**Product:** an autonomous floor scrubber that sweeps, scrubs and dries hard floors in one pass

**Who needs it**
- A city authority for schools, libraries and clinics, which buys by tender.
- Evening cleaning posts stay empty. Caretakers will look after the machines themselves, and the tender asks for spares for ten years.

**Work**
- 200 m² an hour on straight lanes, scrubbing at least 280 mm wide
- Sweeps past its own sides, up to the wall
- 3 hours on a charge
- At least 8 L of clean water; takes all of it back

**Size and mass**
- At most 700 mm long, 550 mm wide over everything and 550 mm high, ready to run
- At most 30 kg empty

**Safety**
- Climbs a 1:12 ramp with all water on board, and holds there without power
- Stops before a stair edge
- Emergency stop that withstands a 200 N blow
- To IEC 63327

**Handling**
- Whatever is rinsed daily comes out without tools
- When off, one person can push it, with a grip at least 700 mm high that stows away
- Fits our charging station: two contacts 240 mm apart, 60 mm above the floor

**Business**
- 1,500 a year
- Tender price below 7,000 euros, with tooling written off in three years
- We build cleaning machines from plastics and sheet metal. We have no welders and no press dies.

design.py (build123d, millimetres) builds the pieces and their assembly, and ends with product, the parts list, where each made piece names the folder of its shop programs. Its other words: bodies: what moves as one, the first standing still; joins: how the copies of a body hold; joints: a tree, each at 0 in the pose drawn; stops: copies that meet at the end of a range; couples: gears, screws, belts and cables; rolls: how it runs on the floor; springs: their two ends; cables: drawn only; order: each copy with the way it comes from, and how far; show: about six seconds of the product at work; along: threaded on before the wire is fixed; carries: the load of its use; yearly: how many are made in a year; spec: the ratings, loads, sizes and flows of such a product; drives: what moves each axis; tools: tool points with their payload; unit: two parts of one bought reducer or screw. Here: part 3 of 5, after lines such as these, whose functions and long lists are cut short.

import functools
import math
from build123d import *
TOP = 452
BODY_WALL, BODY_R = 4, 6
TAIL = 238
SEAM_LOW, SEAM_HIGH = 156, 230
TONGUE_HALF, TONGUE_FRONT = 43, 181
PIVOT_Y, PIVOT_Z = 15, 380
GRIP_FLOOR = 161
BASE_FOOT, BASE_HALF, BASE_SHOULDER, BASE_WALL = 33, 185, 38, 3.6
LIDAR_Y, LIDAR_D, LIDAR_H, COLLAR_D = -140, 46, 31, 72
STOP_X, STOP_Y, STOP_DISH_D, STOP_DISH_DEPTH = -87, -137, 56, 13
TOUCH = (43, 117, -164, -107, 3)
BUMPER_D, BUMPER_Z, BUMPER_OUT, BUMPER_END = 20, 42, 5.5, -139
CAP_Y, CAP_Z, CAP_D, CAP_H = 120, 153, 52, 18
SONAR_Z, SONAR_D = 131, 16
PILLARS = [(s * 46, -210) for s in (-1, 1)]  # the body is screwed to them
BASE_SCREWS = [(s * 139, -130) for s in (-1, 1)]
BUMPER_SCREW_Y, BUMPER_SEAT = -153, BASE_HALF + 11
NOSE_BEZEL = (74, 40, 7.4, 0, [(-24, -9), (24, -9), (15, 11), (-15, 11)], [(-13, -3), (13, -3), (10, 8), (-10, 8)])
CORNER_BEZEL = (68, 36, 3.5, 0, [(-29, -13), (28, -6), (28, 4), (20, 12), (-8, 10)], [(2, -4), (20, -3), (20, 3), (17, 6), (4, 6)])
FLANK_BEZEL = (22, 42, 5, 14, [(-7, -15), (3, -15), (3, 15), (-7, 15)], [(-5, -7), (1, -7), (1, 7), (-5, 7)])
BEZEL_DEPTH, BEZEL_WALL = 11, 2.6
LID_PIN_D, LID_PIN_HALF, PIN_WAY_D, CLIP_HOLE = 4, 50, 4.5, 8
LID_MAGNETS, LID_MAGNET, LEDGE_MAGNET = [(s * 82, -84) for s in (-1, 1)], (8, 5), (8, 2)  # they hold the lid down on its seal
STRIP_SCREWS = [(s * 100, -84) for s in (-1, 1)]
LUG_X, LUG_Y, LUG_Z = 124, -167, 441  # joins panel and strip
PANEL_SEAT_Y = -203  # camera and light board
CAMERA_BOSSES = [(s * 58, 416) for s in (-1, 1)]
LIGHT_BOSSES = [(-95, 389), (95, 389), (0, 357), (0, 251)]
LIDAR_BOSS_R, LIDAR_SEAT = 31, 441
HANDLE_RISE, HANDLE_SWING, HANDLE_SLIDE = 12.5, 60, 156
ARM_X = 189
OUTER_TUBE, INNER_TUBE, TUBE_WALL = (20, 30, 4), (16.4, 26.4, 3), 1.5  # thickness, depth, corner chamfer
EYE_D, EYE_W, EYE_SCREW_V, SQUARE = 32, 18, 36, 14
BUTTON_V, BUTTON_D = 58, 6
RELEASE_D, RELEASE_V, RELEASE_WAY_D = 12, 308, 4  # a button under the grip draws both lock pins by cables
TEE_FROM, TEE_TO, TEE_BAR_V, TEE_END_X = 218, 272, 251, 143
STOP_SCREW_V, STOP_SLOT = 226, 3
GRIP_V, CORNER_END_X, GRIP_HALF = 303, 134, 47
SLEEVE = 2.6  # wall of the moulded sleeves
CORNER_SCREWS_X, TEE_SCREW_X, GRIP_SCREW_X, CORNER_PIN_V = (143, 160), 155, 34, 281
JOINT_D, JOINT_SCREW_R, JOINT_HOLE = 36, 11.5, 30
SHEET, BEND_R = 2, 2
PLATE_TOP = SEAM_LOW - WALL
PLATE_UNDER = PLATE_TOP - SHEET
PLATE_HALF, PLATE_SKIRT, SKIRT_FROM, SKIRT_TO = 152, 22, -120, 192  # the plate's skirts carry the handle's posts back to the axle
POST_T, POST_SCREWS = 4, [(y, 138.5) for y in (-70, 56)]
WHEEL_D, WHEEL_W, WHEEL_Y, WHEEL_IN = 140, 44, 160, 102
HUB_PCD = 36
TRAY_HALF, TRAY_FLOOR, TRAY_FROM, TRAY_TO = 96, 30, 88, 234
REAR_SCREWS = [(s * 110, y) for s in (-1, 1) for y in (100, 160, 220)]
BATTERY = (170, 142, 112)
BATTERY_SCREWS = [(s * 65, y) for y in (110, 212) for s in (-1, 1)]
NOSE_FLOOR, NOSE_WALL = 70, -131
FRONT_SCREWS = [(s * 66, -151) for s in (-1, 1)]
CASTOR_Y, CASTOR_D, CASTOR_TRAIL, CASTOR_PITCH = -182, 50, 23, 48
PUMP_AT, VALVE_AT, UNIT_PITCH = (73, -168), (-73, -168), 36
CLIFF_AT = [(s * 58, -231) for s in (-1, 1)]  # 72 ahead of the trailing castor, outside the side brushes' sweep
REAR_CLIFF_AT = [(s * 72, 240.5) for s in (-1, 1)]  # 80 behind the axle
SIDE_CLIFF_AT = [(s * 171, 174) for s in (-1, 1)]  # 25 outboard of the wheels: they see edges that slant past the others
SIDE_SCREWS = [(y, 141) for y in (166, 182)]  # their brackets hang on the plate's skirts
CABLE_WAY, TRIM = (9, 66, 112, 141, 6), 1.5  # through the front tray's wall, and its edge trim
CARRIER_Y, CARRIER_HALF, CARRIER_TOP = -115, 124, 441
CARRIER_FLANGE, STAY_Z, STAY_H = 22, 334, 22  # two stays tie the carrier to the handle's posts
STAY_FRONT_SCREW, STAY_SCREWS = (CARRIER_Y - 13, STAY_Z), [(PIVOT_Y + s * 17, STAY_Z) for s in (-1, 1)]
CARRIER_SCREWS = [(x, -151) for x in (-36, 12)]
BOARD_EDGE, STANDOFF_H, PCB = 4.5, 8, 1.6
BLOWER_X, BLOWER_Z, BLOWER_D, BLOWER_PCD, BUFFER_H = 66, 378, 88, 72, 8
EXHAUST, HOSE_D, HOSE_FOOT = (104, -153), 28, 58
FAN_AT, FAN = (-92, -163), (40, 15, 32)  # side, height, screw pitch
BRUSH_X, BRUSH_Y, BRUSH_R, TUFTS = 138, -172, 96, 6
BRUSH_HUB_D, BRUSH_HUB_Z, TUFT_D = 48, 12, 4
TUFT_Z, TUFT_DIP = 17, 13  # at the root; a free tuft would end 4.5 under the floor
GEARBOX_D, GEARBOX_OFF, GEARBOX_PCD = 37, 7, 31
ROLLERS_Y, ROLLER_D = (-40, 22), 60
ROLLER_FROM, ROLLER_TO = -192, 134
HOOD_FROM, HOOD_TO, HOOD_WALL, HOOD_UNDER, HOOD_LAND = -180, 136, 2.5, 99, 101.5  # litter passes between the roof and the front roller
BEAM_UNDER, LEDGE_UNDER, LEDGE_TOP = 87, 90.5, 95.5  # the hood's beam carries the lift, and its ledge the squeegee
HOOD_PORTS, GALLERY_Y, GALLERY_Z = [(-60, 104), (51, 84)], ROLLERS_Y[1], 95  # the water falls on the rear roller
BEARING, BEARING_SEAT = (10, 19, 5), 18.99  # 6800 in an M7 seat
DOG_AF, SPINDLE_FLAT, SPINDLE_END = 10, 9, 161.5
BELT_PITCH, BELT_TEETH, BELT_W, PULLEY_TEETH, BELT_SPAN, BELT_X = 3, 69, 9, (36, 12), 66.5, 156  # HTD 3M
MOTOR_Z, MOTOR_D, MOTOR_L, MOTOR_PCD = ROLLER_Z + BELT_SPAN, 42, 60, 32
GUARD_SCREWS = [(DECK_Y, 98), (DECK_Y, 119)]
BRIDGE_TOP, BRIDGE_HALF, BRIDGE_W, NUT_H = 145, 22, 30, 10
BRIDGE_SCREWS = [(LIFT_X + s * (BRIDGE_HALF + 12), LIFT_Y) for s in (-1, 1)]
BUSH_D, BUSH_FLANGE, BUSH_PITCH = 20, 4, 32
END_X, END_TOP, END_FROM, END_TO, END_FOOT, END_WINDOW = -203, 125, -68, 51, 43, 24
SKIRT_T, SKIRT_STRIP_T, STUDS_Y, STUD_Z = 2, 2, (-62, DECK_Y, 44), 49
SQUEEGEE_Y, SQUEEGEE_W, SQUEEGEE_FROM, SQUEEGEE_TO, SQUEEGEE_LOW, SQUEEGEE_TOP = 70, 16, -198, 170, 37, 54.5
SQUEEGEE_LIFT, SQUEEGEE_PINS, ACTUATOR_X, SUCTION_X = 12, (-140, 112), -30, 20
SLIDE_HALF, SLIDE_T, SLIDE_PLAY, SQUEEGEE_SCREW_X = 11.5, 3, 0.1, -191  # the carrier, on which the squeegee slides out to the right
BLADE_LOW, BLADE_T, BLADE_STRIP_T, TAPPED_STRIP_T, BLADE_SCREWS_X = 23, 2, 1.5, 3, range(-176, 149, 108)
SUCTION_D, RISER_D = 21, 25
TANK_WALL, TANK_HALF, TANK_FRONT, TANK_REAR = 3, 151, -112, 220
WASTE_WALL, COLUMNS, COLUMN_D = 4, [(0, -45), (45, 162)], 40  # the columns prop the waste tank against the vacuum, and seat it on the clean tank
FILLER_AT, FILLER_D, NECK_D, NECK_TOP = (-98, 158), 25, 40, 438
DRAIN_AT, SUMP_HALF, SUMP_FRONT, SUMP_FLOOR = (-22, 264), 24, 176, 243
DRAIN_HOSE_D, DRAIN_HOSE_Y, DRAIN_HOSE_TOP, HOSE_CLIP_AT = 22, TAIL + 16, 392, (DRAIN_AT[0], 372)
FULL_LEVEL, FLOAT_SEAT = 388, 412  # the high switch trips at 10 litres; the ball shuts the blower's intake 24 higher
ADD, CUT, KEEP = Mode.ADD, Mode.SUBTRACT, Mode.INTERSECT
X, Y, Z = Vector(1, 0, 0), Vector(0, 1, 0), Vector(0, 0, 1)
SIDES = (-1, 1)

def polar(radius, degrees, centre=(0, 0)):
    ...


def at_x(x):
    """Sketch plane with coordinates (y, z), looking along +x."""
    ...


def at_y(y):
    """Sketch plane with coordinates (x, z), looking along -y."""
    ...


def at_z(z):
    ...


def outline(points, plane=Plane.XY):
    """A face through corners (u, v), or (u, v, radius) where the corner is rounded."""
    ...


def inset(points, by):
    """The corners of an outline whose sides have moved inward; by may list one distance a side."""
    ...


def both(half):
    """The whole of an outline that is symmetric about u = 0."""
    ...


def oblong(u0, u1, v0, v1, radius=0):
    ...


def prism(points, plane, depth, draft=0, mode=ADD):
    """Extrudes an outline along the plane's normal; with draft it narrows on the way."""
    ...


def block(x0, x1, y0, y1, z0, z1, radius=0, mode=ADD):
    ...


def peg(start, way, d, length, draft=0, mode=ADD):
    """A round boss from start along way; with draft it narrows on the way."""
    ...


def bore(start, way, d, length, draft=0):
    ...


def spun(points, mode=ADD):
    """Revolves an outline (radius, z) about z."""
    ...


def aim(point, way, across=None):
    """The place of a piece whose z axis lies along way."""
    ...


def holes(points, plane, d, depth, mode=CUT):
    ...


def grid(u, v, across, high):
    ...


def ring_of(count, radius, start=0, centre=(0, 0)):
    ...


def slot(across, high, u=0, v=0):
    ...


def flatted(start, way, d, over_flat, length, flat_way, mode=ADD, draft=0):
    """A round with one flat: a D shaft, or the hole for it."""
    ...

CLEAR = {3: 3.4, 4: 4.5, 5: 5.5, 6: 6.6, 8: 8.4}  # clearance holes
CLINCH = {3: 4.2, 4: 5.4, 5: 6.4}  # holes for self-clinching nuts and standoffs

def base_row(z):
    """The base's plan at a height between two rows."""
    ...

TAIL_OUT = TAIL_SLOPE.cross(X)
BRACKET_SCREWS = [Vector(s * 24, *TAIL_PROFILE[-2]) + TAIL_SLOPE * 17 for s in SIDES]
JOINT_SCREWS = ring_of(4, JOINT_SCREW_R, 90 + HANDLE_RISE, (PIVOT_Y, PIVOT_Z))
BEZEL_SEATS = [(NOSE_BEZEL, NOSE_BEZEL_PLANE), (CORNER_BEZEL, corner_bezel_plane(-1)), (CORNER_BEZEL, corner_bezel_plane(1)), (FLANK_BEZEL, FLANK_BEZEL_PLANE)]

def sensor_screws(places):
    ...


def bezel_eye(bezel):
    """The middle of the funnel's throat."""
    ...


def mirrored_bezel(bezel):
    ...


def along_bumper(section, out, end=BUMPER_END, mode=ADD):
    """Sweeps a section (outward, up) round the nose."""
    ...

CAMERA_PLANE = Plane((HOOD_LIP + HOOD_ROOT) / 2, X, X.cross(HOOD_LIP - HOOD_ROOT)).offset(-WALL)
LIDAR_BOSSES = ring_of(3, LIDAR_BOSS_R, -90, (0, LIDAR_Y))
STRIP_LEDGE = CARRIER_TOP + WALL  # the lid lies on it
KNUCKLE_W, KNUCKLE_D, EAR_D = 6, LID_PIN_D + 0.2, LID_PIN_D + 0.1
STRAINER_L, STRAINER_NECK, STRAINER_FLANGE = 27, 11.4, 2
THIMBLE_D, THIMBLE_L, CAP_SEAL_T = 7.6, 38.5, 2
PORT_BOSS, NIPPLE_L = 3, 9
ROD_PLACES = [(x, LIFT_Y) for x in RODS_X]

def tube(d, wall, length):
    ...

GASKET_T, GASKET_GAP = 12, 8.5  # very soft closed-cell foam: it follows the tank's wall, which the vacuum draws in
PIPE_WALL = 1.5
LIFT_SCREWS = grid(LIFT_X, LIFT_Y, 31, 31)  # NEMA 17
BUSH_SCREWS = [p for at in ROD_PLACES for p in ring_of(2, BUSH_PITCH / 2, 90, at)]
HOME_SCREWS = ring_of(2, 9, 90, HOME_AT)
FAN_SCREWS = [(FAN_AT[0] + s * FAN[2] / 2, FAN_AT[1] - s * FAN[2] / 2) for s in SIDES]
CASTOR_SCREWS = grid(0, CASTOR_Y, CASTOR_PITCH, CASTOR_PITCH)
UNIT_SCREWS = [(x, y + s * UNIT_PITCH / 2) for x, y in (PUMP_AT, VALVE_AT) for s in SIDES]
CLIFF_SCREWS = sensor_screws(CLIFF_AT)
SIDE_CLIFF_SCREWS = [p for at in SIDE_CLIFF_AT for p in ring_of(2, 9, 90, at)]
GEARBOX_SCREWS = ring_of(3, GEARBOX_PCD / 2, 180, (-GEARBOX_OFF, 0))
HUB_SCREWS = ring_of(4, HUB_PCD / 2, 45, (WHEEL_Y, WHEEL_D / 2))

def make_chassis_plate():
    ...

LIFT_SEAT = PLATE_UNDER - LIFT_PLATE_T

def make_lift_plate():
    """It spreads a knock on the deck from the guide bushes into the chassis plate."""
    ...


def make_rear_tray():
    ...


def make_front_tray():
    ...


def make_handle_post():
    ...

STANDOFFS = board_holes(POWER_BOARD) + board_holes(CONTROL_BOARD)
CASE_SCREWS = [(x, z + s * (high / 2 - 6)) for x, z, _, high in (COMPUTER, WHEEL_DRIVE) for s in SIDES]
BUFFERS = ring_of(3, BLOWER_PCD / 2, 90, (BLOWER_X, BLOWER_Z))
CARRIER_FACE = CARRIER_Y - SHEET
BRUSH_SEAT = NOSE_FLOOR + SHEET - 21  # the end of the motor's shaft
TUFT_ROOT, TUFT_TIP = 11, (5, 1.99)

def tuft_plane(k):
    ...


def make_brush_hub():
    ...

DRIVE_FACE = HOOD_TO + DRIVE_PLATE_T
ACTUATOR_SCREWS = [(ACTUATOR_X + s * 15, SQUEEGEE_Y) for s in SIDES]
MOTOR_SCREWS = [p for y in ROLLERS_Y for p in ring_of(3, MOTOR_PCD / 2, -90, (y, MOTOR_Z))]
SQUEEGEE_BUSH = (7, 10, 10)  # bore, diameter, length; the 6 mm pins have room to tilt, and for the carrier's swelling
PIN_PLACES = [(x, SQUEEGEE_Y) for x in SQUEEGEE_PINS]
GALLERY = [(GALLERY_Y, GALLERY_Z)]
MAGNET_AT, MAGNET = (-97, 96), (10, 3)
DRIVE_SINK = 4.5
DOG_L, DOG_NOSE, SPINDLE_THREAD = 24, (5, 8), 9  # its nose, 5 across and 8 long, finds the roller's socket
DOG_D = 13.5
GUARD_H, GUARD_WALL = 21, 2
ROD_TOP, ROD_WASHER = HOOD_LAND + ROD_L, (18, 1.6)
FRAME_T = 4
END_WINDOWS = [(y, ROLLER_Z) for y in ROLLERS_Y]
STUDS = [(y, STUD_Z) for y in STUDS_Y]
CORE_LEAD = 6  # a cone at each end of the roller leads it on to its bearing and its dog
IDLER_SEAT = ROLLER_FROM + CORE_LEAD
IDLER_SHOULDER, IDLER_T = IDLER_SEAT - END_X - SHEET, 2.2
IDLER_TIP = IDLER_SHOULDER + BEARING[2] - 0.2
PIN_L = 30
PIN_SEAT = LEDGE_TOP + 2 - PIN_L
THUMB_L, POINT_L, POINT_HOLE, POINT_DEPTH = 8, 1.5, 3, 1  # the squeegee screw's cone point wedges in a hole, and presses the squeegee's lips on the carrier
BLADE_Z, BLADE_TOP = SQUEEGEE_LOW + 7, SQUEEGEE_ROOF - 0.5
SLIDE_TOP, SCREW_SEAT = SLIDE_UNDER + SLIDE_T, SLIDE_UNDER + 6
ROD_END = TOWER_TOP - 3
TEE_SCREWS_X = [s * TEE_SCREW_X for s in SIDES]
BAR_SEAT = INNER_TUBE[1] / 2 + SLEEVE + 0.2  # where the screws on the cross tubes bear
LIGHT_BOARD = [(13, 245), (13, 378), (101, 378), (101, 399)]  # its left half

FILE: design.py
def make_light_board():
    with BuildPart() as part:
        prism(both([LIGHT_BOARD[0], (*LIGHT_BOARD[1], 2), *LIGHT_BOARD[2:]]), at_z(0), PCB)
        holes(LIGHT_BOSSES, at_z(0), 3.2, PCB)
    return part.part


# ---------------------------------------------------------------- Standard parts
HEADS = {"ISO7380": {3: (5.7, 1.65, 2), 4: (7.6, 2.2, 2.5), 5: (9.5, 2.75, 3), 6: (10.5, 3.3, 4)}, "ISO4762": {3: (5.5, 3, 2.5), 4: (7, 4, 3), 6: (10, 6, 5)}}  # diameter, height, key


def hexagon(af):
    return ring_of(6, af / math.sqrt(3))


@functools.cache
def standard(name):
    """A part of the shop's list, by its name there."""
    kind, size = name.split()
    d, length, *_ = [float(v) for v in size.lstrip("M").split("x")] + [0]
    with BuildPart() as part:
        if kind in HEADS:
            across, high, key = HEADS[kind][d]
            head = [(across / 2, 0.15 * high), (0.4 * across, 0.62 * high), (0.21 * across, high)] if kind == "ISO7380" else [(across / 2, high - 0.3), (across / 2 - 0.3, high)]
            spun([(0, -length), (0.39 * d, -length), (d / 2, 0.12 * d - length), (d / 2, 0), (across / 2, 0), *head, (0, high)])
            prism(hexagon(key), at_z(high), -0.55 * high, mode=CUT)
        elif kind == "ISO10642":
            spun([(0, -length), (0.4 * d, -length), (d / 2, 0.1 * d - length), (d / 2, -0.62 * d), (1.12 * d, 0), (0, 0)])
            prism(hexagon(0.625 * d), at_z(0), -0.4 * d, mode=CUT)
        elif kind == "TAPPING":
            spun([(0, -length), (0.3, -length), (d / 2, 0.8 * d - length), (d / 2, 0), (2.75, 0), (2.75, 1.4), (1.8, 2.4), (0, 2.4)])
            block(-1.4, 1.4, -0.35, 0.35, 1.2, 2.4, mode=CUT)
            block(-0.35, 0.35, -1.4, 1.4, 1.2, 2.4, mode=CUT)
        elif kind == "CLINCH":
            spun([(d / 2, -0.9), (CLINCH[d] / 2, -0.9), (CLINCH[d] / 2, 0), ({4: 3.95, 5: 4.35}[d], 0), ({4: 3.95, 5: 4.35}[d], 2), (d / 2, 2)])
        elif kind == "ISO10511":
            prism(hexagon({3: 5.5, 4: 7}[d]), at_z(0), 0.8 * d)
            peg((0, 0, 0), Z, {3: 5.2, 4: 6.6}[d], d + 1)
            bore((0, 0, 0), Z, d, d + 1)
        elif kind == "STANDOFF":
            add(tube(CLINCH[d], (CLINCH[d] - d) / 2, length))
        elif kind == "INSERT":
            add(Pos(0, 0, -length) * tube(d + 1, 0.5, length))
        else:  # STUD, MAGNET
            peg((0, 0, 0), Z, d, length)
    return part.part


def revolved(points):
    with BuildPart() as part:
        spun(points)
    return part.part


def bearing_rings():
    """6800: inner and outer ring."""
    return tube(12.9, 1.45, BEARING[2]), tube(BEARING[1], 2.95, BEARING[2])


def grommet(size, sheet=SHEET):
    """Its flange lies under the sheet, and a bead is pushed through."""
    hole, inside, flange = [d / 2 for d in size]
    lip, bead = 2.2 if hole > 10 else 2, hole + 1.2
    return revolved([(inside, -lip), (flange, -lip, 0.9), (flange, 0), (hole, 0), (hole, sheet), (bead, sheet), (bead, sheet + lip, 0.9), (inside, sheet + lip)])


# ---------------------------------------------------------------- Bought units, outside only
AXLE_STUB = 9  # the cable leaves it sideways, inside the tray


def make_hub_stator():
    with BuildPart() as part:
        spun([(0, -AXLE_STUB), (7.5, -AXLE_STUB), (8, 0.5 - AXLE_STUB), (8, 0), (24, 0), (24, 9), (10, 9), (10, 15), (48, 15), (48, 39), (10, 39), (10, 44), (0, 44)])
        holes(ring_of(4, HUB_PCD / 2, 45), at_z(0), 5, 8)
    return part.part


def make_hub_rotor():
    inner = WHEEL_IN - TRAY_HALF
    outer = inner + WHEEL_W
    with BuildPart() as part:
        spun([(25, inner), (63, inner), (63, outer), (54, outer), (50, outer - 2), (20, outer - 2), (17, outer), (0, outer), (0, 44.2), (10.05, 44.2), (10.05, 40), (48.5, 40), (48.5, 14), (10.05, 14), (10.05, 9.2), (25, 9.2)])
        holes(ring_of(6, 58), at_z(outer - 1), 5, 1)
    return part.part


def make_hub_tyre():
    inner = WHEEL_IN - TRAY_HALF
    return revolved([(63, inner), (WHEEL_D / 2, inner, 5), (WHEEL_D / 2, inner + WHEEL_W, 5), (63, inner + WHEEL_W)])


def make_castor_plate():
    with BuildPart() as part:
        block(-30, 30, -30, 30, -2, 0, 5)
        spun([(0, -2), (17, -2), (17, -6), (4, -6), (4, -12.2), (6, -12.2), (6, -14), (0, -14)])
        holes(grid(0, 0, CASTOR_PITCH, CASTOR_PITCH), at_z(-2), 5.8, 2)
    return part.part


def make_castor_fork():
    axle = (-CASTOR_TRAIL, CASTOR_D / 2 - NOSE_FLOOR)
    with BuildPart() as part:
        spun([(4.05, -6.1), (18, -6.1), (19, -12), (4.05, -12)])
        for s in SIDES:
            prism([(14, -11), (-16, -11), (axle[0] - 8, axle[1] - 7, 6), (axle[0] + 7, axle[1] - 7, 6)], at_x(s * 10.2), s * 2)
        holes([axle], at_x(-15), 6, 30, ADD)
    return part.part


def make_castor_wheel():
    return revolved([(3.05, -10), (8, -10), (9, -6), (18, -6), (19, -10), (CASTOR_D / 2, -10, 4), (CASTOR_D / 2, 10, 4), (19, 10), (18, 6), (9, 6), (8, 10), (3.05, 10)])


def make_gear_motor():
    with BuildPart() as part:
        peg((-GEARBOX_OFF, 0, 0), Z, GEARBOX_D, 24)
        peg((-GEARBOX_OFF, 0, 24), Z, 34.5, 31)
        peg((-GEARBOX_OFF, 0, 55), Z, 10, 3)
        peg((0, 0, 0), -Z, 12, 6)
        bore((0, 0, -6), Z, 6.05, 16)
        holes(GEARBOX_SCREWS, at_z(0), 3, 5)
    return part.part


def make_gear_motor_shaft():
    with BuildPart() as part:
        peg((0, 0, -9), Z, 6, 18.9)
        flatted((0, 0, -21), Z, 6, 5.5, 12, X)
        bore((0, 0, -21), Z, 3, 8)
    return part.part


def make_tuft():
    dip, held = math.radians(TUFT_DIP), 16
    length = (BRUSH_R - TUFT_ROOT) / math.cos(dip)
    bent = (length * math.sin(dip) + TUFT_TIP[1] * math.cos(dip) - TUFT_Z) / math.cos(dip)
    rows = [(0, 0), (held, 0), *[(held + (length - held) * u, u) for u in (0.35, 0.7, 1)]]
    with BuildPart() as part:
        loft([at_z(z) * Pos(0, bent * u ** 2 * (3 - u) / 2) * Face(Wire.make_ellipse(TUFT_D / 2 + (TUFT_TIP[0] - TUFT_D / 2) * u, TUFT_TIP[1])) for z, u in rows], ruled=True)
    return part.part


def make_roller_core():
    length, seat, socket_r, flat = ROLLER_TO - ROLLER_FROM, BEARING[1] / 2 + 0.02, DOG_D / 2 + 0.05, DOG_AF / 2 + 0.05  # it slips off its bearing and its dog
    floor = CORE_LEAD + BEARING[2]
    with BuildPart() as part:
        spun([(seat, CORE_LEAD), (seat + CORE_LEAD, 0), (17, 0), (17, length), (socket_r + CORE_LEAD, length), (socket_r, length - 4), (0, length - 4), (0, floor + 5), (8, floor + 5), (8, floor), (seat, floor)])
        with BuildPart(mode=Mode.PRIVATE) as socket:  # ramps ahead of its flats turn the dog into line
            peg((0, 0, length), -Z, 2 * socket_r, DOG_L + 0.2)
            prism(both([(flat, 0), (flat, length - 9), (socket_r + 0.2, length - 4), (socket_r + 0.2, length)]), at_y(9), 18, mode=KEEP)
        add(socket.part, mode=CUT)
    return part.part


def make_roller_bristles():
    with BuildPart() as part:
        prism([polar(r, 22.5 * k + a) for k in range(16) for r, a in ((19, -6), (ROLLER_D / 2, -7), (ROLLER_D / 2, 7), (19, 6))], at_z(5), ROLLER_TO - ROLLER_FROM - 8)
        bore((0, 0, 0), Z, 34, 400)
    return part.part


def make_roller_motor():
    with BuildPart() as part:
        spun([(0, -MOTOR_L), (MOTOR_D / 2, -MOTOR_L, 2), (MOTOR_D / 2, 0), (9.95, 0), (9.95, 2), (2.53, 2), (2.53, -10), (0, -10)])
        holes(ring_of(3, MOTOR_PCD / 2, -90), at_z(-6), 3, 6)
    return part.part


def make_motor_shaft():
    with BuildPart() as part:
        peg((0, 0, -9.9), Z, 5, 23.9)
        flatted((0, 0, 14), Z, 5, 4.5, 12, X)
    return part.part


PITCH_R = [n * BELT_PITCH / math.tau for n in PULLEY_TEETH]
BELT_LEAN = math.asin((PITCH_R[0] - PITCH_R[1]) / BELT_SPAN)
BELT_RUN = BELT_SPAN * math.cos(BELT_LEAN)
BELT_ARCS = [PITCH_R[0] * (math.pi + 2 * BELT_LEAN), PITCH_R[1] * (math.pi - 2 * BELT_LEAN)]


def on_belt(s, h):
    """The point s along the belt and h outside its pitch line; the large pulley is at the origin, the small one above it."""
    s *= (sum(BELT_ARCS) + 2 * BELT_RUN) / (BELT_TEETH * BELT_PITCH)
    side, s = math.copysign(1, s), abs(s)
    on_large, on_run = min(s, BELT_ARCS[0] / 2), min(max(s - BELT_ARCS[0] / 2, 0), BELT_RUN)
    turn = on_large / PITCH_R[0] + (s - on_large - on_run) / PITCH_R[1]
    if s > on_large + on_run + 1e-9:
        return side * (PITCH_R[1] + h) * math.sin(turn), BELT_SPAN - (PITCH_R[1] + h) * math.cos(turn)
    return side * ((PITCH_R[0] + h) * math.sin(turn) + on_run * math.cos(turn)), on_run * math.sin(turn) - (PITCH_R[0] + h) * math.cos(turn)


def make_belt():
    half = BELT_TEETH // 2
    with BuildPart() as part:
        with BuildSketch(at_z(-BELT_W / 2)):
            with BuildLine():
                low, high = on_belt(BELT_ARCS[0] / 2, 0.8), on_belt(BELT_ARCS[0] / 2 + BELT_RUN, 0.8)
                ThreePointArc(low, (0, -PITCH_R[0] - 0.8), (-low[0], low[1]))
                ThreePointArc(high, (0, BELT_SPAN + PITCH_R[1] + 0.8), (-high[0], high[1]))
                Line(low, high)
                Line((-low[0], low[1]), (-high[0], high[1]))
            make_face()
        extrude(amount=BELT_W, dir=Z)
        prism([on_belt(k * BELT_PITCH + u, h) for k in range(-half, half + 1) for u, h in ((-0.95, -0.36), (-0.4, -1.5), (0.4, -1.5), (0.95, -0.36))], at_z(-BELT_W / 2), BELT_W, mode=CUT)
    return part.part


def pulley(k, phase, d, flat):
    """z = 0 is its inner face. Only the small one has flanges, so that the belt slides off the large one."""
    r, teeth = PITCH_R[k], PULLEY_TEETH[k]
    with BuildPart() as part:
        prism([polar(r + h, phase + 360 * n / teeth + math.degrees(u / r)) for n in range(teeth) for u, h in ((-1.05, -0.4), (-0.55, -1.65), (0.55, -1.65), (1.05, -0.4))], at_z(1), 10)
        for z in (0, 11):
            peg((0, 0, z), Z, 2 * r + (3 if k else -3.4), 1)
        if k == 0:
            peg((0, 0, 0), -Z, 12.6, 2)
            bore((0, 0, 0), -Z, d, 2)
        flatted((0, 0, 0), Z, d, flat, 12, X, CUT)
    return part.part


def make_large_pulley():
    return pulley(0, -90, BEARING[0] + 0.02, SPINDLE_FLAT + 0.02)


def make_small_pulley():
    return pulley(1, 90 + 180 / PULLEY_TEETH[1], 4.96, 4.48)

def make_lift_motor():
    with BuildPart() as part:
        block(-21.1, 21.1, -21.1, 21.1, 0, 34, 5)
        block(-8, 8, -27, -21, 24, 33)
        peg((0, 0, 0), -Z, 22, 2)
        bore((0, 0, -2), Z, 8.05, 12)
        holes(grid(0, 0, 31, 31), at_z(0), 3, 4.5)
    return part.part


LEAD_SCREW_L = 50


def make_lead_screw():
    return revolved([(0, 9.9), (4, 9.9), (4, 0.6 - LEAD_SCREW_L), (3.4, -LEAD_SCREW_L), (0, -LEAD_SCREW_L)])


def make_lead_nut():
    """A block nut; z = 0 is its top."""
    half = BRIDGE_HALF - SHEET - 0.25
    with BuildPart() as part:
        prism([(-half, -NUT_H), (half, -NUT_H), (half, 0, BEND_R + 0.5), (-half, 0, BEND_R + 0.5)], at_y(12), 24)
        bore((0, 0, 0), -Z, 8, NUT_H)
    return part.part


def make_actuator():
    with BuildPart() as part:
        block(-19, 19, -10, 10, 0, 3, 3)
        block(-10, 10, -10, 10, 3, 46, 3)
        bore((0, 0, 0), Z, 6.05, 15 + SQUEEGEE_LIFT)
        holes(ring_of(2, 15), at_z(0), CLEAR[3], 3)
    return part.part


def make_actuator_rod():
    length = LEDGE_TOP + 15 - ROD_END
    return revolved([(2, 0), (3, 0), (3, length), (0, length), (0, 9), (2, 9)])


def make_shoulder_screw():
    length = PIN_L
    with BuildPart() as part:
        spun([(0, -9.5), (2.5, -9.5), (2.5, 0), (2.98, 0), (2.98, length), (5, length), (5, length + 4.5), (0, length + 4.5)])
        prism(hexagon(3), at_z(length + 4.5), -2.5, mode=CUT)
    return part.part


def make_squeegee_bush():
    d, outside, length = SQUEEGEE_BUSH
    return revolved([(d / 2 + 0.02, 2), (7, 2), (7, 0), (outside / 2 + 0.02, 0), (outside / 2 + 0.02, 2 - length), (d / 2 + 0.02, 2 - length)])


def make_thumb_screw(point=0):
    tip = [(2 - point, -THUMB_L), (2, point - THUMB_L)] if point else [(2, -THUMB_L)]
    with BuildPart() as part:
        spun([(0, -THUMB_L), *tip, (2, 0), (0, 0)])
        prism([polar(8 - 0.4 * (k % 2), 7.5 * k) for k in range(48)], at_z(0), 3.5)
    return part.part


def make_water_elbow():
    with BuildPart() as part:
        spun([(0, -4), (2.5, -4), (2.5, 0), (5, 0), (5, 20, 2), (0, 20)])
        peg((0, 0, 15), -X, 9.6, 15)
        bore((0, 0, -4), Z, 3, 20)
        bore((0, 0, 15), -X, 3.2, 15)
    return part.part


PUMP_CAN, VALVE_CAN = 36, 22


def water_unit(can_d, can_h):
    """A pump or valve: a foot with two tapped holes, a head with two barbs, a can."""
    with BuildPart() as part:
        block(-15, 15, -24, 24, 0, 7, 4)
        block(-15, 15, -13, 13, 7, 24, 4)
        peg((0, 0, 24), Z, can_d, can_h)
        for s in SIDES:
            peg((15, s * 7, 16), X, 5, 9)
        holes([(0, s * UNIT_PITCH / 2) for s in SIDES], at_z(0), 4, 7)
    return part.part


def make_flat_sensor():
    with BuildPart() as part:
        block(-13, 13, -6, 6, 0, 10, 2)
        holes(ring_of(2, 9), at_z(0), 3, 6)
    return part.part


def make_range_sensor():
    with BuildPart() as part:
        block(-5, 5, -4.5, 4.5, -4, 0, 1)
        peg((0, 0, 0), Z, 4.8, 1.5)
    return part.part


def make_sonar():
    return revolved([(0, -13), (6.5, -13), *[(r, -z) for r, z in barb(SONAR_D - 2, BASE_WALL)[::-1]], (SONAR_D / 2, 0), (SONAR_D / 2, 1.5, 0.8), (5, 1.5), (4.5, 0.6), (2.5, 0.6), (2.5, 1.3), (0, 1.3)])


def make_pillar():
    high = PLATE_UNDER - NOSE_FLOOR - SHEET
    with BuildPart() as part:
        prism(hexagon(8), at_z(0), high)
        bore((0, 0, 0), Z, 5, 12)
        bore((0, 0, high), -Z, 5, 12)
    return part.part


BATTERY_SOCKET = (45, 214, 134)


def make_battery():
    with BuildPart() as part:
        block(-BATTERY[0] / 2, BATTERY[0] / 2, TRAY_FROM + 2, TRAY_FROM + 2 + BATTERY[1], 0, BATTERY[2], 6)
        block(BATTERY_SOCKET[0], BATTERY[0], BATTERY_SOCKET[1] - 28, TRAY_TO, BATTERY[2] - 22, BATTERY[2], mode=CUT)  # its socket lies in this recess, behind the door
        holes(BATTERY_SCREWS, at_z(0), 5, 10)
    return part.part


def panel_unit(window, depth):
    """Snaps into a window in the tail; the tail's outer face is at y = 0."""
    (u0, v0, r), _, (u1, v1, _), _ = window
    with BuildPart() as part:
        prism(oblong((u0 - u1) / 2, (u1 - u0) / 2, (v0 - v1) / 2, (v1 - v0) / 2, r), at_y(0), depth)
        prism(oblong((u0 - u1) / 2 - 1.5, (u1 - u0) / 2 + 1.5, (v0 - v1) / 2 - 1.5, (v1 - v0) / 2 + 1.5, r), at_y(1.5), 1.5)
        prism(oblong((u0 - u1) / 2 + 3, (u1 - u0) / 2 - 3, (v0 - v1) / 2 + 3, (v1 - v0) / 2 - 3, r), at_y(3), 1.5)
        prism(both([((u1 - u0) / 2 + 0.5, -4.8), ((u1 - u0) / 2 - 0.3, -8.5)]), at_z(-3), 6)  # its two catches
    return part.part


def make_lidar_base():
    with BuildPart() as part:
        spun([(0, -9), (22, -9), (22, 8), (LIDAR_D / 2, 8), (LIDAR_D / 2, 22), (4.03, 22), (4.03, 10), (0, 10)])
        for k in range(3):
            prism(oblong(15, LIDAR_BOSS_R + 4, -4, 4, 3), Plane((0, 0, -2), (*polar(1, 120 * k - 90), 0), Z), 2)
        holes(ring_of(3, LIDAR_BOSS_R, -90), at_z(-2), 3.1, 2)
    return part.part


def make_lidar_head():
    top = TOP + LIDAR_H - LIDAR_SEAT
    return revolved([(0, 10.1), (4, 10.1), (4, 22.4), (LIDAR_D / 2 - 1, 22.4), (LIDAR_D / 2 - 1.5, top, 4), (0, top)])


STOP_TRAVEL = 4


def make_stop_body():
    return revolved([(0, -42), (11, -42), (11, 0), (14, 0), (14, 3), (6.03, 3), (6.03, -12), (0, -12)])


def make_stop_button():
    return revolved([(0, STOP_TRAVEL - 12), (6, STOP_TRAVEL - 12), (6, 3 + STOP_TRAVEL), (15, 3 + STOP_TRAVEL), (15, 14, 3), (8, 15.5), (0, 16)])


def make_touch_panel():
    with BuildPart() as part:
        prism(inset(oblong(*TOUCH), 0.15), at_z(TOP - 1), 1)
        prism(inset(oblong(*TOUCH), 4.5), at_z(TOP - 1), -7)
        for k in (-1, 0, 1):  # its three keys
            x = (TOUCH[0] + TOUCH[1]) / 2 + 16 * k - 2
            block(x - 7, x + 7, -143, -121, TOP - 0.4, TOP, 2, CUT)
        prism(slot(33, 5, (TOUCH[0] + TOUCH[1]) / 2 - 2, -153), at_z(TOP - 0.4), 0.4, mode=CUT)
    return part.part


def make_camera():
    with BuildPart() as part:
        prism(oblong(-36, 36, -8, 8, 3), CAMERA_PLANE, -20)
        for u in (-19, 0, 19):
            peg(CAMERA_PLANE.from_local_coords((u, -0.8)), CAMERA_PLANE.z_dir, 7, 1.5)
        block(-30, 30, PANEL_SEAT_Y - 10, PANEL_SEAT_Y + 2, 414, 424)
        prism(oblong(-64, 64, 410, 424, 4), at_y(PANEL_SEAT_Y + 2), 2)
        holes(CAMERA_BOSSES, at_y(PANEL_SEAT_Y + 2), 3.1, 2)
    return part.part


def cased_unit(unit, depth):
    """A finned case whose back lies on z = 0."""
    _, _, wide, high = unit
    with BuildPart() as part:
        block(-wide / 2, wide / 2, -high / 2, high / 2, 0, depth, 3)
        add([Solid.make_box(3, high - 20, 5, Plane((u - 1.5, 10 - high / 2, depth - 5))) for u in range(7 - wide // 2, wide // 2 - 3, 6)], mode=CUT)
        holes([(0, s * (high / 2 - 6)) for s in SIDES], at_z(0), 4, 8)
    return part.part


BLOWER_NECK = TANK_FRONT - CARRIER_FACE + BUFFER_H - GASKET_GAP
EXHAUST_TOP = BLOWER_Z - 46


def make_blower():
    """z points forward from its inlet face."""
    outlet = Vector(EXHAUST[0] - BLOWER_X, 0, CARRIER_FACE - BUFFER_H - EXHAUST[1])
    with BuildPart() as part:
        spun([(15, -BLOWER_NECK), (24, -BLOWER_NECK), (24, 0), (BLOWER_D / 2, 0, 2), (BLOWER_D / 2, 36, 5), (28, 36), (28, 64, 4), (0, 64), (0, 26), (15, 26)])
        peg(outlet + Y * 2, -Y, 23.9, 60)
        bore(outlet, -Y, 20, 58)
        bore(outlet - Z * 6 - Y * 5, -X, 16, 36)
        holes(ring_of(3, BLOWER_PCD / 2, 90), at_z(0), 4, 8)
    return part.part


def make_buffer():
    return revolved([(2, 0), (5, 0), (5, BUFFER_H), (2, BUFFER_H), (2, BUFFER_H + 6), (0, BUFFER_H + 6), (0, 5), (2, 5)])


def make_exhaust_hose():
    r, length = HOSE_D / 2 - 0.2, EXHAUST_TOP - HOSE_FOOT
    return revolved([(11.3, 0), (r, 0), *[(r - 0.9 * (k % 2), z) for k, z in enumerate(range(PLATE_TOP - HOSE_FOOT + 8, length - 12, 4))], (r, length), (11.3, length)])


def barb(d, wall, lead=3):
    """The side of a fitting that snaps into a hole in a wall, from its flange inward."""
    return [(d / 2 + 0.02, 0), (d / 2 + 0.02, wall + 0.3), (d / 2 + 0.4, wall + 0.4), (d / 2 - 0.4, wall + 0.4 + lead)]


CAGE_Y, CAGE_FLOOR, BALL_D, VALVE_SEAL_T = 66, -6, 28, 1.5


def make_float_valve():
    """Its spigot enters the tank's wall at y = 0. Air comes in through the cage, rises through the ball's seat, and goes down the standpipe."""
    seat, pipe, face = FLOAT_SEAT - BLOWER_Z, 28, WASTE_WALL + VALVE_SEAL_T - 0.3
    with BuildPart() as part:
        add(aim((0, WASTE_WALL, 0), -Y) * revolved([(0, -8), (17, -8), *barb(34, WASTE_WALL, 2), (0, WASTE_WALL + 2.4)]))
        peg((0, face, 0), Y, 42, 3)
        peg((0, face, 0), Y, 33, pipe - face)
        peg((0, pipe, -19), Z, 34, seat + 19)
        prism(oblong(-18, 18, pipe - 18, CAGE_Y + 18, 17.9), at_z(seat), 16.5)
        peg((0, CAGE_Y, CAGE_FLOOR - 2), Z, 35, seat - CAGE_FLOOR + 2)
        bore((0, -3, 0), Y, 28, pipe + 3)
        bore((0, pipe, -17), Z, 30, seat + 20)
        prism(oblong(-16, 16, pipe - 16, CAGE_Y + 16, 15.9), at_z(seat + 2), 13, mode=CUT)
        bore((0, CAGE_Y, CAGE_FLOOR), Z, BALL_D + 3, seat - CAGE_FLOOR)
        bore((0, CAGE_Y, seat), Z, 20, 2)
        for x, y in ((30, 8), (8, 19)):
            block(-x, x, CAGE_Y - y, CAGE_Y + y, CAGE_FLOOR, seat - 2, mode=CUT)
    return part.part


def make_float_ball():
    with BuildPart() as part:
        Sphere(BALL_D / 2)
    return part.part


def make_relief_valve():
    return revolved([(0, -3), (13, -3), (13, 0), *barb(20, WASTE_WALL), (7, 8), (7, 14), (0, 14)])


def make_riser_elbow():
    """It throws the water away from the blower's intake; z = 0 is the riser's end."""
    r = RISER_D / 2
    with BuildPart() as part:
        peg((0, 0, -12), Z, 2 * r + 5, 40)
        peg((0, 0, 13), -X, 2 * r + 1, 30)
        bore((0, 0, -12), Z, 2 * r + 0.1, 12)
        bore((0, 0, 0), Z, 2 * (r - PIPE_WALL), 25.5)
        bore((0, 0, 13), -X, 2 * (r - PIPE_WALL) - 1, 30)
    return part.part


def make_muffler():
    """z = 0 is the hose's end."""
    r = HOSE_D / 2 - 0.25
    with BuildPart() as part:
        spun([(0, -22), (19, -22, 2), (19, 9, 2), (r, 9), (r, 0), (11.3, 0), (11.3, -2), (16, -2), (16, -19), (0, -19)])
        for u in (-9, 0, 9):
            block(u - 3, u + 3, 0, 20, -17, -4, mode=CUT)
    return part.part


def make_fan():
    side, high, pitch = FAN
    with BuildPart() as part:
        block(-side / 2, side / 2, -side / 2, side / 2, 0, high, 3)
        bore((0, 0, 0), Z, side - 2, high)
        peg((0, 0, 2), Z, 18, high - 2)
        for a, b in ((side / 2, 1), (1, side / 2)):
            block(-a, a, -b, b, high - 2, high)
        holes(grid(0, 0, pitch, pitch), at_z(0), 3, 6)
    return part.part


def make_edge_trim():
    """It lines a cable way; the tray's wall lies from y = 0 to -2."""
    x0, x1, *rest = CABLE_WAY
    way = oblong((x0 - x1) / 2, (x1 - x0) / 2, *rest)
    with BuildPart() as part:
        prism(way, at_y(0), SHEET)
        for y in (TRIM, -SHEET):
            prism(inset(way, -2.5), at_y(y), TRIM)
        prism(inset(way, TRIM), at_y(TRIM), SHEET + 2 * TRIM, mode=CUT)
    return part.part


def make_nipple():
    """z = 0 is the face that seals."""
    with BuildPart() as part:
        spun([(0, -3), (2.5, -3), (2.5, 0), (2.1, 0), (2.1, NIPPLE_L - 3), (2.5, NIPPLE_L - 3), (1.8, NIPPLE_L), (0, NIPPLE_L)])
        prism(hexagon(7), at_z(0), 2.5)
        bore((0, 0, -3), Z, 2.5, NIPPLE_L + 3)
    return part.part


def float_switch(wall, reach=26):
    """The middle of its float lies reach from its flange."""
    return revolved([(0, -3), (13, -3), (13, 0), *barb(20, wall), (4, 8), (4, reach - 10), (9, reach - 10, 2), (9, reach + 10, 2), (4, reach + 10), (4, reach + 18), (0, reach + 18)])


def make_tank_outlet():
    with BuildPart() as part:
        spun([(0, -17), (4, -17), (4, -3), (9, -3), (9, 0), *barb(12, TANK_WALL), (2, 6.4), (2, -15), (0, -15)])
        peg((0, 3, -13.5), Y, 5, 8)
        bore((0, 0, -13.5), Y, 3, 11)
    return part.part


def make_strainer_screen():
    r = THIMBLE_D / 2
    return revolved([(3, 0), (r, 0), (r, THIMBLE_L), (0, THIMBLE_L), (0, THIMBLE_L - 0.8), (3, THIMBLE_L - 0.8)])


def make_riser_seal():
    lip, cuff = SUCTION_D / 2 - 0.4, RISER_D / 2 - 0.4
    return revolved([(lip, -3), (14.5, -3), (14.5, 7), (cuff, 7), (cuff, 0), (lip, 0)])


def make_filler_plug():
    with BuildPart() as part:
        spun([(0, 2), (17, 2), (17, 0), (FILLER_D / 2 + 0.2, 0), (FILLER_D / 2 + 0.2, -6), (FILLER_D / 2 - 1, -10), (FILLER_D / 2 - 3, -10), (FILLER_D / 2 - 3, 0), (0, 0)])
        prism(slot(30, 3), at_z(2), 3)
        bore((0, 6, 0), Z, 1.5, 2)  # lets air in as the pump draws
    return part.part


SPOUT_D, SPOUT_FOOT = 19, 16


def make_drain_cock():
    """An elbow, drawn shut; z points out of the tank, and its spout along -y."""
    knee = DRAIN_HOSE_Y - TANK_REAR
    with BuildPart() as part:
        spun([(7, -7.4), *[(r, -z) for r, z in barb(20, WASTE_WALL)[::-1]], (12, 0), (12, knee + 12, 1), (0, knee + 12), (0, knee + 7), (7, knee + 7), (7, 24), (0, 24), (0, 20), (7, 20)])
        peg((0, -8, knee), -Y, SPOUT_D + 0.6, SPOUT_FOOT + 10)
        bore((0, 0, knee), -Y, 13, SPOUT_FOOT + 18)
        block(10, 28, -3, 3, 20.5, 26.5, 2)
    return part.part


def make_drain_hose():
    """It stretches to 500; unclipped and laid to a floor drain, it empties the sump."""
    r, length = DRAIN_HOSE_D / 2, DRAIN_HOSE_TOP - DRAIN_AT[1] - SPOUT_FOOT
    folds = [(r - 0.6 * (k % 2), z) for k, z in enumerate(range(20, length - 32, 2))]
    return revolved([(SPOUT_D / 2, 0), (r, 0), *folds, (r, length - 30), (r, length - 4), (r + 2, length - 4), (r + 2, length, 1), (0, length), (0, length - 10), (SPOUT_D / 2, length - 10)])


def make_hose_clip():
    """Its barb enters the body's tail at y = 0."""
    off, r = DRAIN_HOSE_Y - TAIL, DRAIN_HOSE_D / 2 - 0.1
    with BuildPart() as part:
        add(aim((0, 0, 0), -Y) * revolved([(0, 0), *barb(CLIP_HOLE, BODY_WALL), (0, BODY_WALL + 3.4)]))
        block(-7, 7, 0, off - r, -6, 6)
        peg((0, off, -6), Z, 2 * r + 4, 12)
        bore((0, off, -6), Z, 2 * r, 12)
        block(-8, 8, off, off + 20, -6, 6, mode=CUT)
    return part.part


JOINT_FIXED, JOINT_SEAT, JOINT_SPIGOT = 12, 3, GRIP_FLOOR - PLATE_HALF - POST_T  # the spigot is 1 longer than the body's wall is thick


def make_joint_hub():
    with BuildPart() as part:
        spun([(0, -JOINT_SPIGOT), (JOINT_HOLE / 2 - 0.75, -JOINT_SPIGOT), (JOINT_HOLE / 2 - 0.25, 0.5 - JOINT_SPIGOT), (JOINT_HOLE / 2 - 0.25, 0), (JOINT_D / 2 - 2.4, 0), (JOINT_D / 2, 2.4),
              (JOINT_D / 2, JOINT_FIXED), (5.03, JOINT_FIXED), (5.03, 2), (0, 2)])
        holes(ring_of(4, JOINT_SCREW_R), at_z(-JOINT_SPIGOT), CLEAR[4], JOINT_FIXED)
        holes(ring_of(4, JOINT_SCREW_R), at_z(JOINT_SEAT), 7.6, JOINT_FIXED)
    return part.part


def make_joint_ring():
    face = ARM_X - EYE_W / 2 - GRIP_FLOOR
    with BuildPart() as part:
        spun([(0, 2.1), (5, 2.1), (5, JOINT_FIXED), (JOINT_D / 2, JOINT_FIXED), (JOINT_D / 2, face), (4, face), (4, face + 20), (0, face + 20)])
        prism(oblong(-SQUARE / 2, SQUARE / 2, -SQUARE / 2, SQUARE / 2, 1.2), at_z(face), 7.5)
        add([Plane((0, 0, JOINT_FIXED), (*polar(1, 90 * k), 0), Z).location * Solid.extrude(outline(slot(20, 7.6, JOINT_SCREW_R + 6.2)), Z * 8) for k in range(4)], mode=CUT)
    return part.part


def make_lid_pin():
    """Its knurl bites into the bracket's left ear."""
    end, r, knurl = LID_PIN_HALF, LID_PIN_D / 2, EAR_D / 2 + 0.03
    return revolved([(0, -end), (r, -end), (r, TONGUE_HALF - 3), (knurl, TONGUE_HALF - 2.5), (knurl, TONGUE_HALF), (r, TONGUE_HALF + 0.3), (r, end), (0, end)])


def make_lock_case():
    """It is set in the inner tube's two walls with retaining compound."""
    half, r = INNER_TUBE[1] / 2, BUTTON_D / 2 + 0.96
    return revolved([(0, -half), (r, -half), (r, half), (BUTTON_D / 2 + 0.03, half), (BUTTON_D / 2 + 0.03, -4), (0, -4)])


LOCK_TRAVEL = 4


def make_lock_pin():
    return revolved([(0, LOCK_TRAVEL - 4), (BUTTON_D / 2, LOCK_TRAVEL - 4), (BUTTON_D / 2, 17, 2), (0, 17)])


def make_release_case():
    """It is set in the grip tube's lower wall with retaining compound; z points out of the tube."""
    half, r = INNER_TUBE[0] / 2, RELEASE_D / 2 - 0.04
    return revolved([(0, TUBE_WALL - half), (r, TUBE_WALL - half), (r, half), (r - 1, half), (r - 1, -4), (0, -4)])


def make_release_button():
    r = RELEASE_D / 2 - 1.07
    return revolved([(0, LOCK_TRAVEL - 4), (r, LOCK_TRAVEL - 4), (r, 16, 1.5), (0, 16)])


def make_contact_strip():
    with BuildPart() as part:
        along_bumper(outline(oblong(-1.45, 3.45, -6, 4)), BUMPER_OUT, BUMPER_SCREW_Y - 5.6)
    return part.part


# ---------------------------------------------------------------- Places
HERE = Location()
HANDLE = Pos(0, PIVOT_Y, PIVOT_Z) * Rot(HANDLE_RISE, 0, 0)
ARM_WAY, ARM_UP = Vector(0, *polar(1, HANDLE_RISE)), Vector(0, *polar(1, HANDLE_RISE + 90))
ARMS = [HANDLE * Pos(s * ARM_X, 0, 0) * Rot(0, 90 - 90 * s, 0) for s in SIDES]
LOCKS = [HANDLE * Pos(s * ARM_X, BUTTON_V, 0) for s in SIDES]
RELEASE = HANDLE * aim((0, GRIP_V, 0), -Z, X)
BRUSHES = [Pos(s * BRUSH_X, BRUSH_Y, 0) * Rot(0, 0, 90 - 90 * s) for s in SIDES]
GEAR_MOTORS = [place * Pos(0, 0, NOSE_FLOOR + SHEET) for place in BRUSHES]
CASTOR = Pos(0, CASTOR_Y, NOSE_FLOOR)
CASTOR_AXLE = (0, CASTOR_Y - CASTOR_TRAIL, CASTOR_D / 2)
STOP = Pos(STOP_X, STOP_Y, TOP - STOP_DISH_DEPTH)
STRAINER = aim((-BASE_HALF + 0.95, CAP_Y, CAP_Z), -X, -Y)
CAP = STRAINER * Pos(0, 0, STRAINER_FLANGE) * Rot(0, 0, 180)
BOARD_Y = CARRIER_FACE - STANDOFF_H
PADS = [(s * x, y) for s in SIDES for x, y in ((100, -70), (68, 55), (83, 190))]
SQUEEGEE_FRONT, SQUEEGEE_REAR = SQUEEGEE_Y - SQUEEGEE_W / 2, SQUEEGEE_Y + SQUEEGEE_W / 2
SKIRT_FACE = END_X - SKIRT_T - SKIRT_STRIP_T
BEZELS = [plane.location for _, plane in BEZEL_SEATS]
BEZEL_EYES = [place * Pos(*bezel_eye(bezel), -BEZEL_DEPTH - 2) for place, bezel in zip(BEZELS, (NOSE_BEZEL, CORNER_BEZEL, mirrored_bezel(CORNER_BEZEL), FLANK_BEZEL))]


def sideways(x, y, z, s=1):
    return aim((x, y, z), X * s, Y * s)


def on_x(points, x, s=1):
    return [sideways(x, y, z, s) for y, z in points]


def on_y(points, y, s=-1):
    return [aim((x, y, z), Y * s, X) for x, z in points]


def on_z(points, z, s=1):
    return [aim((x, y, z), Z * s, X) for x, y in points]


def both_flanks(points, x, s=1):
    return on_x(points, -x, -s) + on_x(points, x, s)


def tail_y(z):
    return base_row(z)[-1]


WHEELS = both_flanks([(WHEEL_Y, WHEEL_D / 2)], TRAY_HALF)
JOINTS = [HANDLE * place for place in both_flanks([(0, 0)], GRIP_FLOOR)]
MOTORS = on_x([(y, MOTOR_Z) for y in ROLLERS_Y], HOOD_TO)
STAYS = [Pos(0, 0, 2 * STAY_Z) * Rot(0, 180, 0), HERE]
FLOAT_VALVE = Pos(BLOWER_X, TANK_FRONT, BLOWER_Z)
SQUEEGEE_SCREW_AT = (SQUEEGEE_SCREW_X, SQUEEGEE_Y, SCREW_SEAT)


def on_rollers(x):
    return on_x(END_WINDOWS, x)


def on_bars(xs, v, seat=BAR_SEAT):
    return [HANDLE * place for place in on_y([(x, 0) for x in xs], v - seat)]


# Each kind of fastener: its standard, and its places with z toward the head
FASTENERS = {
    "Plate nut": ("CLINCH M5", on_z(BASE_SCREWS, PLATE_UNDER, -1)),
    "Bush nut": ("CLINCH M4", on_z(BUSH_SCREWS, PLATE_TOP)),
    "Post nut": ("CLINCH M5", both_flanks(POST_SCREWS, PLATE_HALF - SHEET, -1)),
    "Sensor bracket nut": ("CLINCH M4", both_flanks(SIDE_SCREWS, PLATE_HALF - SHEET, -1)),
    "Rear tray nut": ("CLINCH M5", on_z(REAR_SCREWS, PLATE_UNDER - SHEET, -1)),
    "Front tray nut": ("CLINCH M5", on_z(FRONT_SCREWS + CARRIER_SCREWS, PLATE_UNDER - SHEET, -1) + on_z(CASTOR_SCREWS, NOSE_FLOOR + SHEET)),
    "Carrier nut": ("CLINCH M4", on_z(STRIP_SCREWS, CARRIER_TOP - SHEET, -1) + both_flanks([STAY_FRONT_SCREW], CARRIER_HALF - SHEET, -1)),
    "Bracket nut": ("CLINCH M4", [aim(p - TAIL_OUT * (BODY_WALL + SHEET), -TAIL_OUT) for p in BRACKET_SCREWS]),
    "Bridge nut": ("CLINCH M5", on_z(BRIDGE_SCREWS, HOOD_LAND + SHEET)),
    "Standoff": ("STANDOFF M3x10", on_y(STANDOFFS, CARRIER_Y)),
    "Hub screw": ("ISO7380 M5x8", both_flanks(HUB_SCREWS, TRAY_HALF - SHEET, -1)),
    "Battery screw": ("ISO7380 M5x10", on_z(BATTERY_SCREWS[:2], TRAY_FLOOR, -1) + on_z(BATTERY_SCREWS[2:], TRAY_FLOOR - SHEET, -1)),
    "Rear tray screw": ("ISO7380 M5x8", on_z(REAR_SCREWS, PLATE_TOP)),
    "Front tray screw": ("ISO7380 M5x8", on_z(FRONT_SCREWS, PLATE_TOP)),
    "Pillar screw": ("ISO7380 M5x8", on_z(PILLARS, NOSE_FLOOR, -1)),
    "Castor screw": ("ISO7380 M5x8", on_z(CASTOR_SCREWS, NOSE_FLOOR - 2, -1)),
    "Pump screw": ("ISO7380 M4x8", on_z(UNIT_SCREWS, NOSE_FLOOR, -1)),
    "Cliff sensor screw": ("ISO7380 M3x6", on_z(CLIFF_SCREWS, NOSE_FLOOR, -1) + on_z(sensor_screws(REAR_CLIFF_AT), TRAY_FLOOR - SHEET, -1) + on_z(SIDE_CLIFF_SCREWS, NOSE_FLOOR, -1)),
    "Fan screw": ("ISO7380 M3x6", on_z(FAN_SCREWS, PLATE_UNDER, -1)),
    "Home switch screw": ("ISO7380 M3x10", on_z(HOME_SCREWS, PLATE_TOP)),
    "Gear motor screw": ("ISO7380 M3x6", [place * p for place in BRUSHES for p in on_z(GEARBOX_SCREWS, NOSE_FLOOR, -1)]),
    "Brush screw": ("ISO7380 M3x8", [place * aim((0, 0, BRUSH_SEAT - 2.5), -Z) for place in BRUSHES]),
    "Post screw": ("ISO7380 M5x10", both_flanks(POST_SCREWS, PLATE_HALF + POST_T)),
    "Sensor bracket screw": ("ISO7380 M4x6", both_flanks(SIDE_SCREWS, PLATE_HALF + SHEET)),
    "Lift motor screw": ("ISO7380 M3x8", on_z(LIFT_SCREWS, LIFT_SEAT, -1)),
    "Bush screw": ("ISO7380 M4x12", on_z(BUSH_SCREWS, LIFT_SEAT - BUSH_FLANGE, -1)),
    "Rod screw": ("ISO7380 M6x25", on_z(ROD_PLACES, BEAM_UNDER, -1)),
    "Rod end screw": ("ISO7380 M6x12", on_z(ROD_PLACES, ROD_TOP + ROD_WASHER[1])),
    "Bridge screw": ("ISO7380 M5x20", on_z(BRIDGE_SCREWS, BEAM_UNDER, -1)),
    "Drive plate screw": ("ISO4762 M4x16", on_x(HOOD_PORTS, DRIVE_FACE - DRIVE_SINK)),
    "Left gallery screw": ("ISO4762 M6x16", on_x(GALLERY, DRIVE_FACE - 6.5)),
    "Frame screw": ("ISO7380 M4x12", on_x(HOOD_PORTS, HOOD_FROM - FRAME_T, -1)),
    "Right gallery screw": ("ISO7380 M6x12", on_x(GALLERY, HOOD_FROM - FRAME_T, -1)),
    "Roller motor screw": ("ISO4762 M3x12", on_x(MOTOR_SCREWS, DRIVE_FACE - DRIVE_SINK)),
    "Spindle screw": ("ISO7380 M4x8", on_rollers(DRIVE_FACE + 15)),
    "Guard screw": ("ISO7380 M4x10", on_x(GUARD_SCREWS, DRIVE_FACE + GUARD_WALL)),
    "Skirt stud": ("STUD M3x15", on_x(STUDS, SKIRT_FACE)),
    "Skirt nut": ("ISO10511 M3", on_x(STUDS, END_X + SHEET + IDLER_T)),
    "Idler insert": ("INSERT M4x6", on_rollers(END_X + SHEET + IDLER_TIP)),
    "Idler screw": ("ISO7380 M4x8", on_rollers(IDLER_SEAT + BEARING[2] + 1)),
    "Actuator screw": ("ISO7380 M3x8", on_z(ACTUATOR_SCREWS, LEDGE_TOP + 3)),
    "Actuator rod screw": ("ISO7380 M4x8", on_z([(ACTUATOR_X, SQUEEGEE_Y)], ROD_END - 1, -1)),
    "Squeegee insert": ("INSERT M5x8", on_z(PIN_PLACES, PIN_SEAT)),
    "Thumb screw insert": ("INSERT M4x6", [Pos(*SQUEEGEE_SCREW_AT)]),
    "Blade screw": ("ISO7380 M3x25", on_y([(x, BLADE_Z) for x in BLADE_SCREWS_X], SQUEEGEE_REAR + BLADE_T + BLADE_STRIP_T, 1)),
    "Catch magnet": ("MAGNET 10x3", on_x([MAGNET_AT], HOOD_TO + MAGNET[1], -1)),
    "Lid magnet": ("MAGNET 8x5", on_z(LID_MAGNETS, STRIP_LEDGE)),
    "Ledge magnet": ("MAGNET 8x2", on_z(LID_MAGNETS, STRIP_LEDGE, -1)),
    "Bumper screw": ("ISO7380 M4x20", both_flanks([(BUMPER_SCREW_Y, BUMPER_Z)], BUMPER_SEAT)),
    "Bumper nut": ("ISO10511 M4", both_flanks([(BUMPER_SCREW_Y, BUMPER_Z)], BASE_HALF - BASE_WALL - 0.12, -1)),
    "Base screw": ("ISO7380 M5x8", on_z(BASE_SCREWS, SEAM_LOW)),
    "Body screw": ("ISO7380 M5x16", on_z(PILLARS, SEAM_LOW + BODY_WALL)),
    "Carrier screw": ("ISO7380 M5x10", on_z(CARRIER_SCREWS, PLATE_TOP + SHEET)),
    "Stay screw": ("ISO7380 M4x6", both_flanks([STAY_FRONT_SCREW], CARRIER_HALF + SHEET) + both_flanks(STAY_SCREWS, PLATE_HALF + POST_T + SHEET)),
    "Board screw": ("ISO7380 M3x6", on_y(STANDOFFS, BOARD_Y - PCB)),
    "Case screw": ("ISO7380 M4x6", on_y(CASE_SCREWS + BUFFERS, CARRIER_Y, 1)),
    "Bracket screw": ("ISO7380 M4x10", [aim(p, TAIL_OUT) for p in BRACKET_SCREWS]),
    "Joint screw": ("ISO4762 M4x12", both_flanks(JOINT_SCREWS, GRIP_FLOOR + JOINT_SEAT)),
    "Strip screw": ("ISO7380 M4x8", on_z(STRIP_SCREWS, STRIP_LEDGE)),
    "Lug screw": ("TAPPING 2.9x9.5", on_z([(s * LUG_X, LUG_Y) for s in SIDES], LUG_Z - 2.42, -1)),
    "Lidar screw": ("TAPPING 2.9x9.5", on_z(LIDAR_BOSSES, LIDAR_SEAT - 2, -1)),
    "Camera screw": ("TAPPING 2.9x9.5", on_y(CAMERA_BOSSES, PANEL_SEAT_Y + 2, 1)),

    "Light board screw": ("TAPPING 2.9x9.5", on_y(LIGHT_BOSSES, PANEL_SEAT_Y + PCB, 1)),
    "Eye screw": ("TAPPING 2.9x13", [HANDLE * p for p in on_z([(s * ARM_X, EYE_SCREW_V) for s in SIDES], OUTER_TUBE[1] / 2)]),
    "Stop screw": ("TAPPING 2.9x6.5", [arm * sideways(-OUTER_TUBE[0] / 2 - SLEEVE - 0.06, STOP_SCREW_V, 0, -1) for arm in ARMS]),
    "Corner screw": ("TAPPING 2.9x6.5", on_bars([s * x for s in SIDES for x in CORNER_SCREWS_X], GRIP_V)),
    "Grip screw": ("TAPPING 2.9x6.5", on_bars([s * GRIP_SCREW_X for s in SIDES], GRIP_V, BAR_SEAT - 0.2)),
    "Tee screw": ("TAPPING 2.9x6.5", on_bars(TEE_SCREWS_X, TEE_BAR_V)),
}


def fasteners(name):
    kind, places = FASTENERS[name]
    return copies(standard(kind), places)


def copies(piece, places):
    return [place * piece for place in places]


if __name__ == "__main__":
    inner_ring, outer_ring = bearing_rings()
    bearing_places = on_rollers(HOOD_TO) + on_rollers(DRIVE_FACE - BEARING[2]) + on_rollers(IDLER_SEAT)
    assembly = Compound(children=[
        HERE * make_chassis_plate(),  # Chassis plate-1
        HERE * make_lift_plate(),  # Lift plate-1
        HERE * make_rear_tray(),  # Rear tray-1
        HERE * make_front_tray(),  # Front tray-1
        *copies(make_pillar(), on_z(PILLARS, NOSE_FLOOR + SHEET)),  # Pillar
        *copies(make_handle_post(), [Pos(-PLATE_HALF - POST_T, 0, 0), Pos(PLATE_HALF, 0, 0)]),  # Handle post
        *copies(make_hub_stator(), WHEELS),  # Hub motor stator
        *copies(make_hub_rotor(), WHEELS),  # Hub motor rotor
        *copies(make_hub_tyre(), WHEELS),  # Hub motor tyre
        Pos(0, 0, TRAY_FLOOR + SHEET) * make_battery(),  # Battery-1
        CASTOR * make_castor_plate(),  # Castor plate-1
        CASTOR * make_castor_fork(),  # Castor fork-1
        sideways(*CASTOR_AXLE) * make_castor_wheel(),  # Castor wheel-1
        *copies(make_gear_motor(), GEAR_MOTORS),  # Gear motor
        *copies(make_gear_motor_shaft(), GEAR_MOTORS),  # Gear motor shaft
        *copies(make_brush_hub(), BRUSHES),  # Brush hub
        *copies(make_tuft(), [place * tuft_plane(k).location for place in BRUSHES for k in range(TUFTS)]),  # Tuft
        Pos(*PUMP_AT, NOSE_FLOOR + SHEET) * Rot(0, 0, 180) * water_unit(28, PUMP_CAN),  # Pump-1
        Pos(*VALVE_AT, NOSE_FLOOR + SHEET) * water_unit(24, VALVE_CAN),  # Water valve-1
        *copies(make_flat_sensor(), on_z(CLIFF_AT, NOSE_FLOOR + SHEET) + on_z(REAR_CLIFF_AT, TRAY_FLOOR) + [aim((*p, NOSE_FLOOR + SHEET), Z, Y) for p in SIDE_CLIFF_AT]),  # Cliff sensor
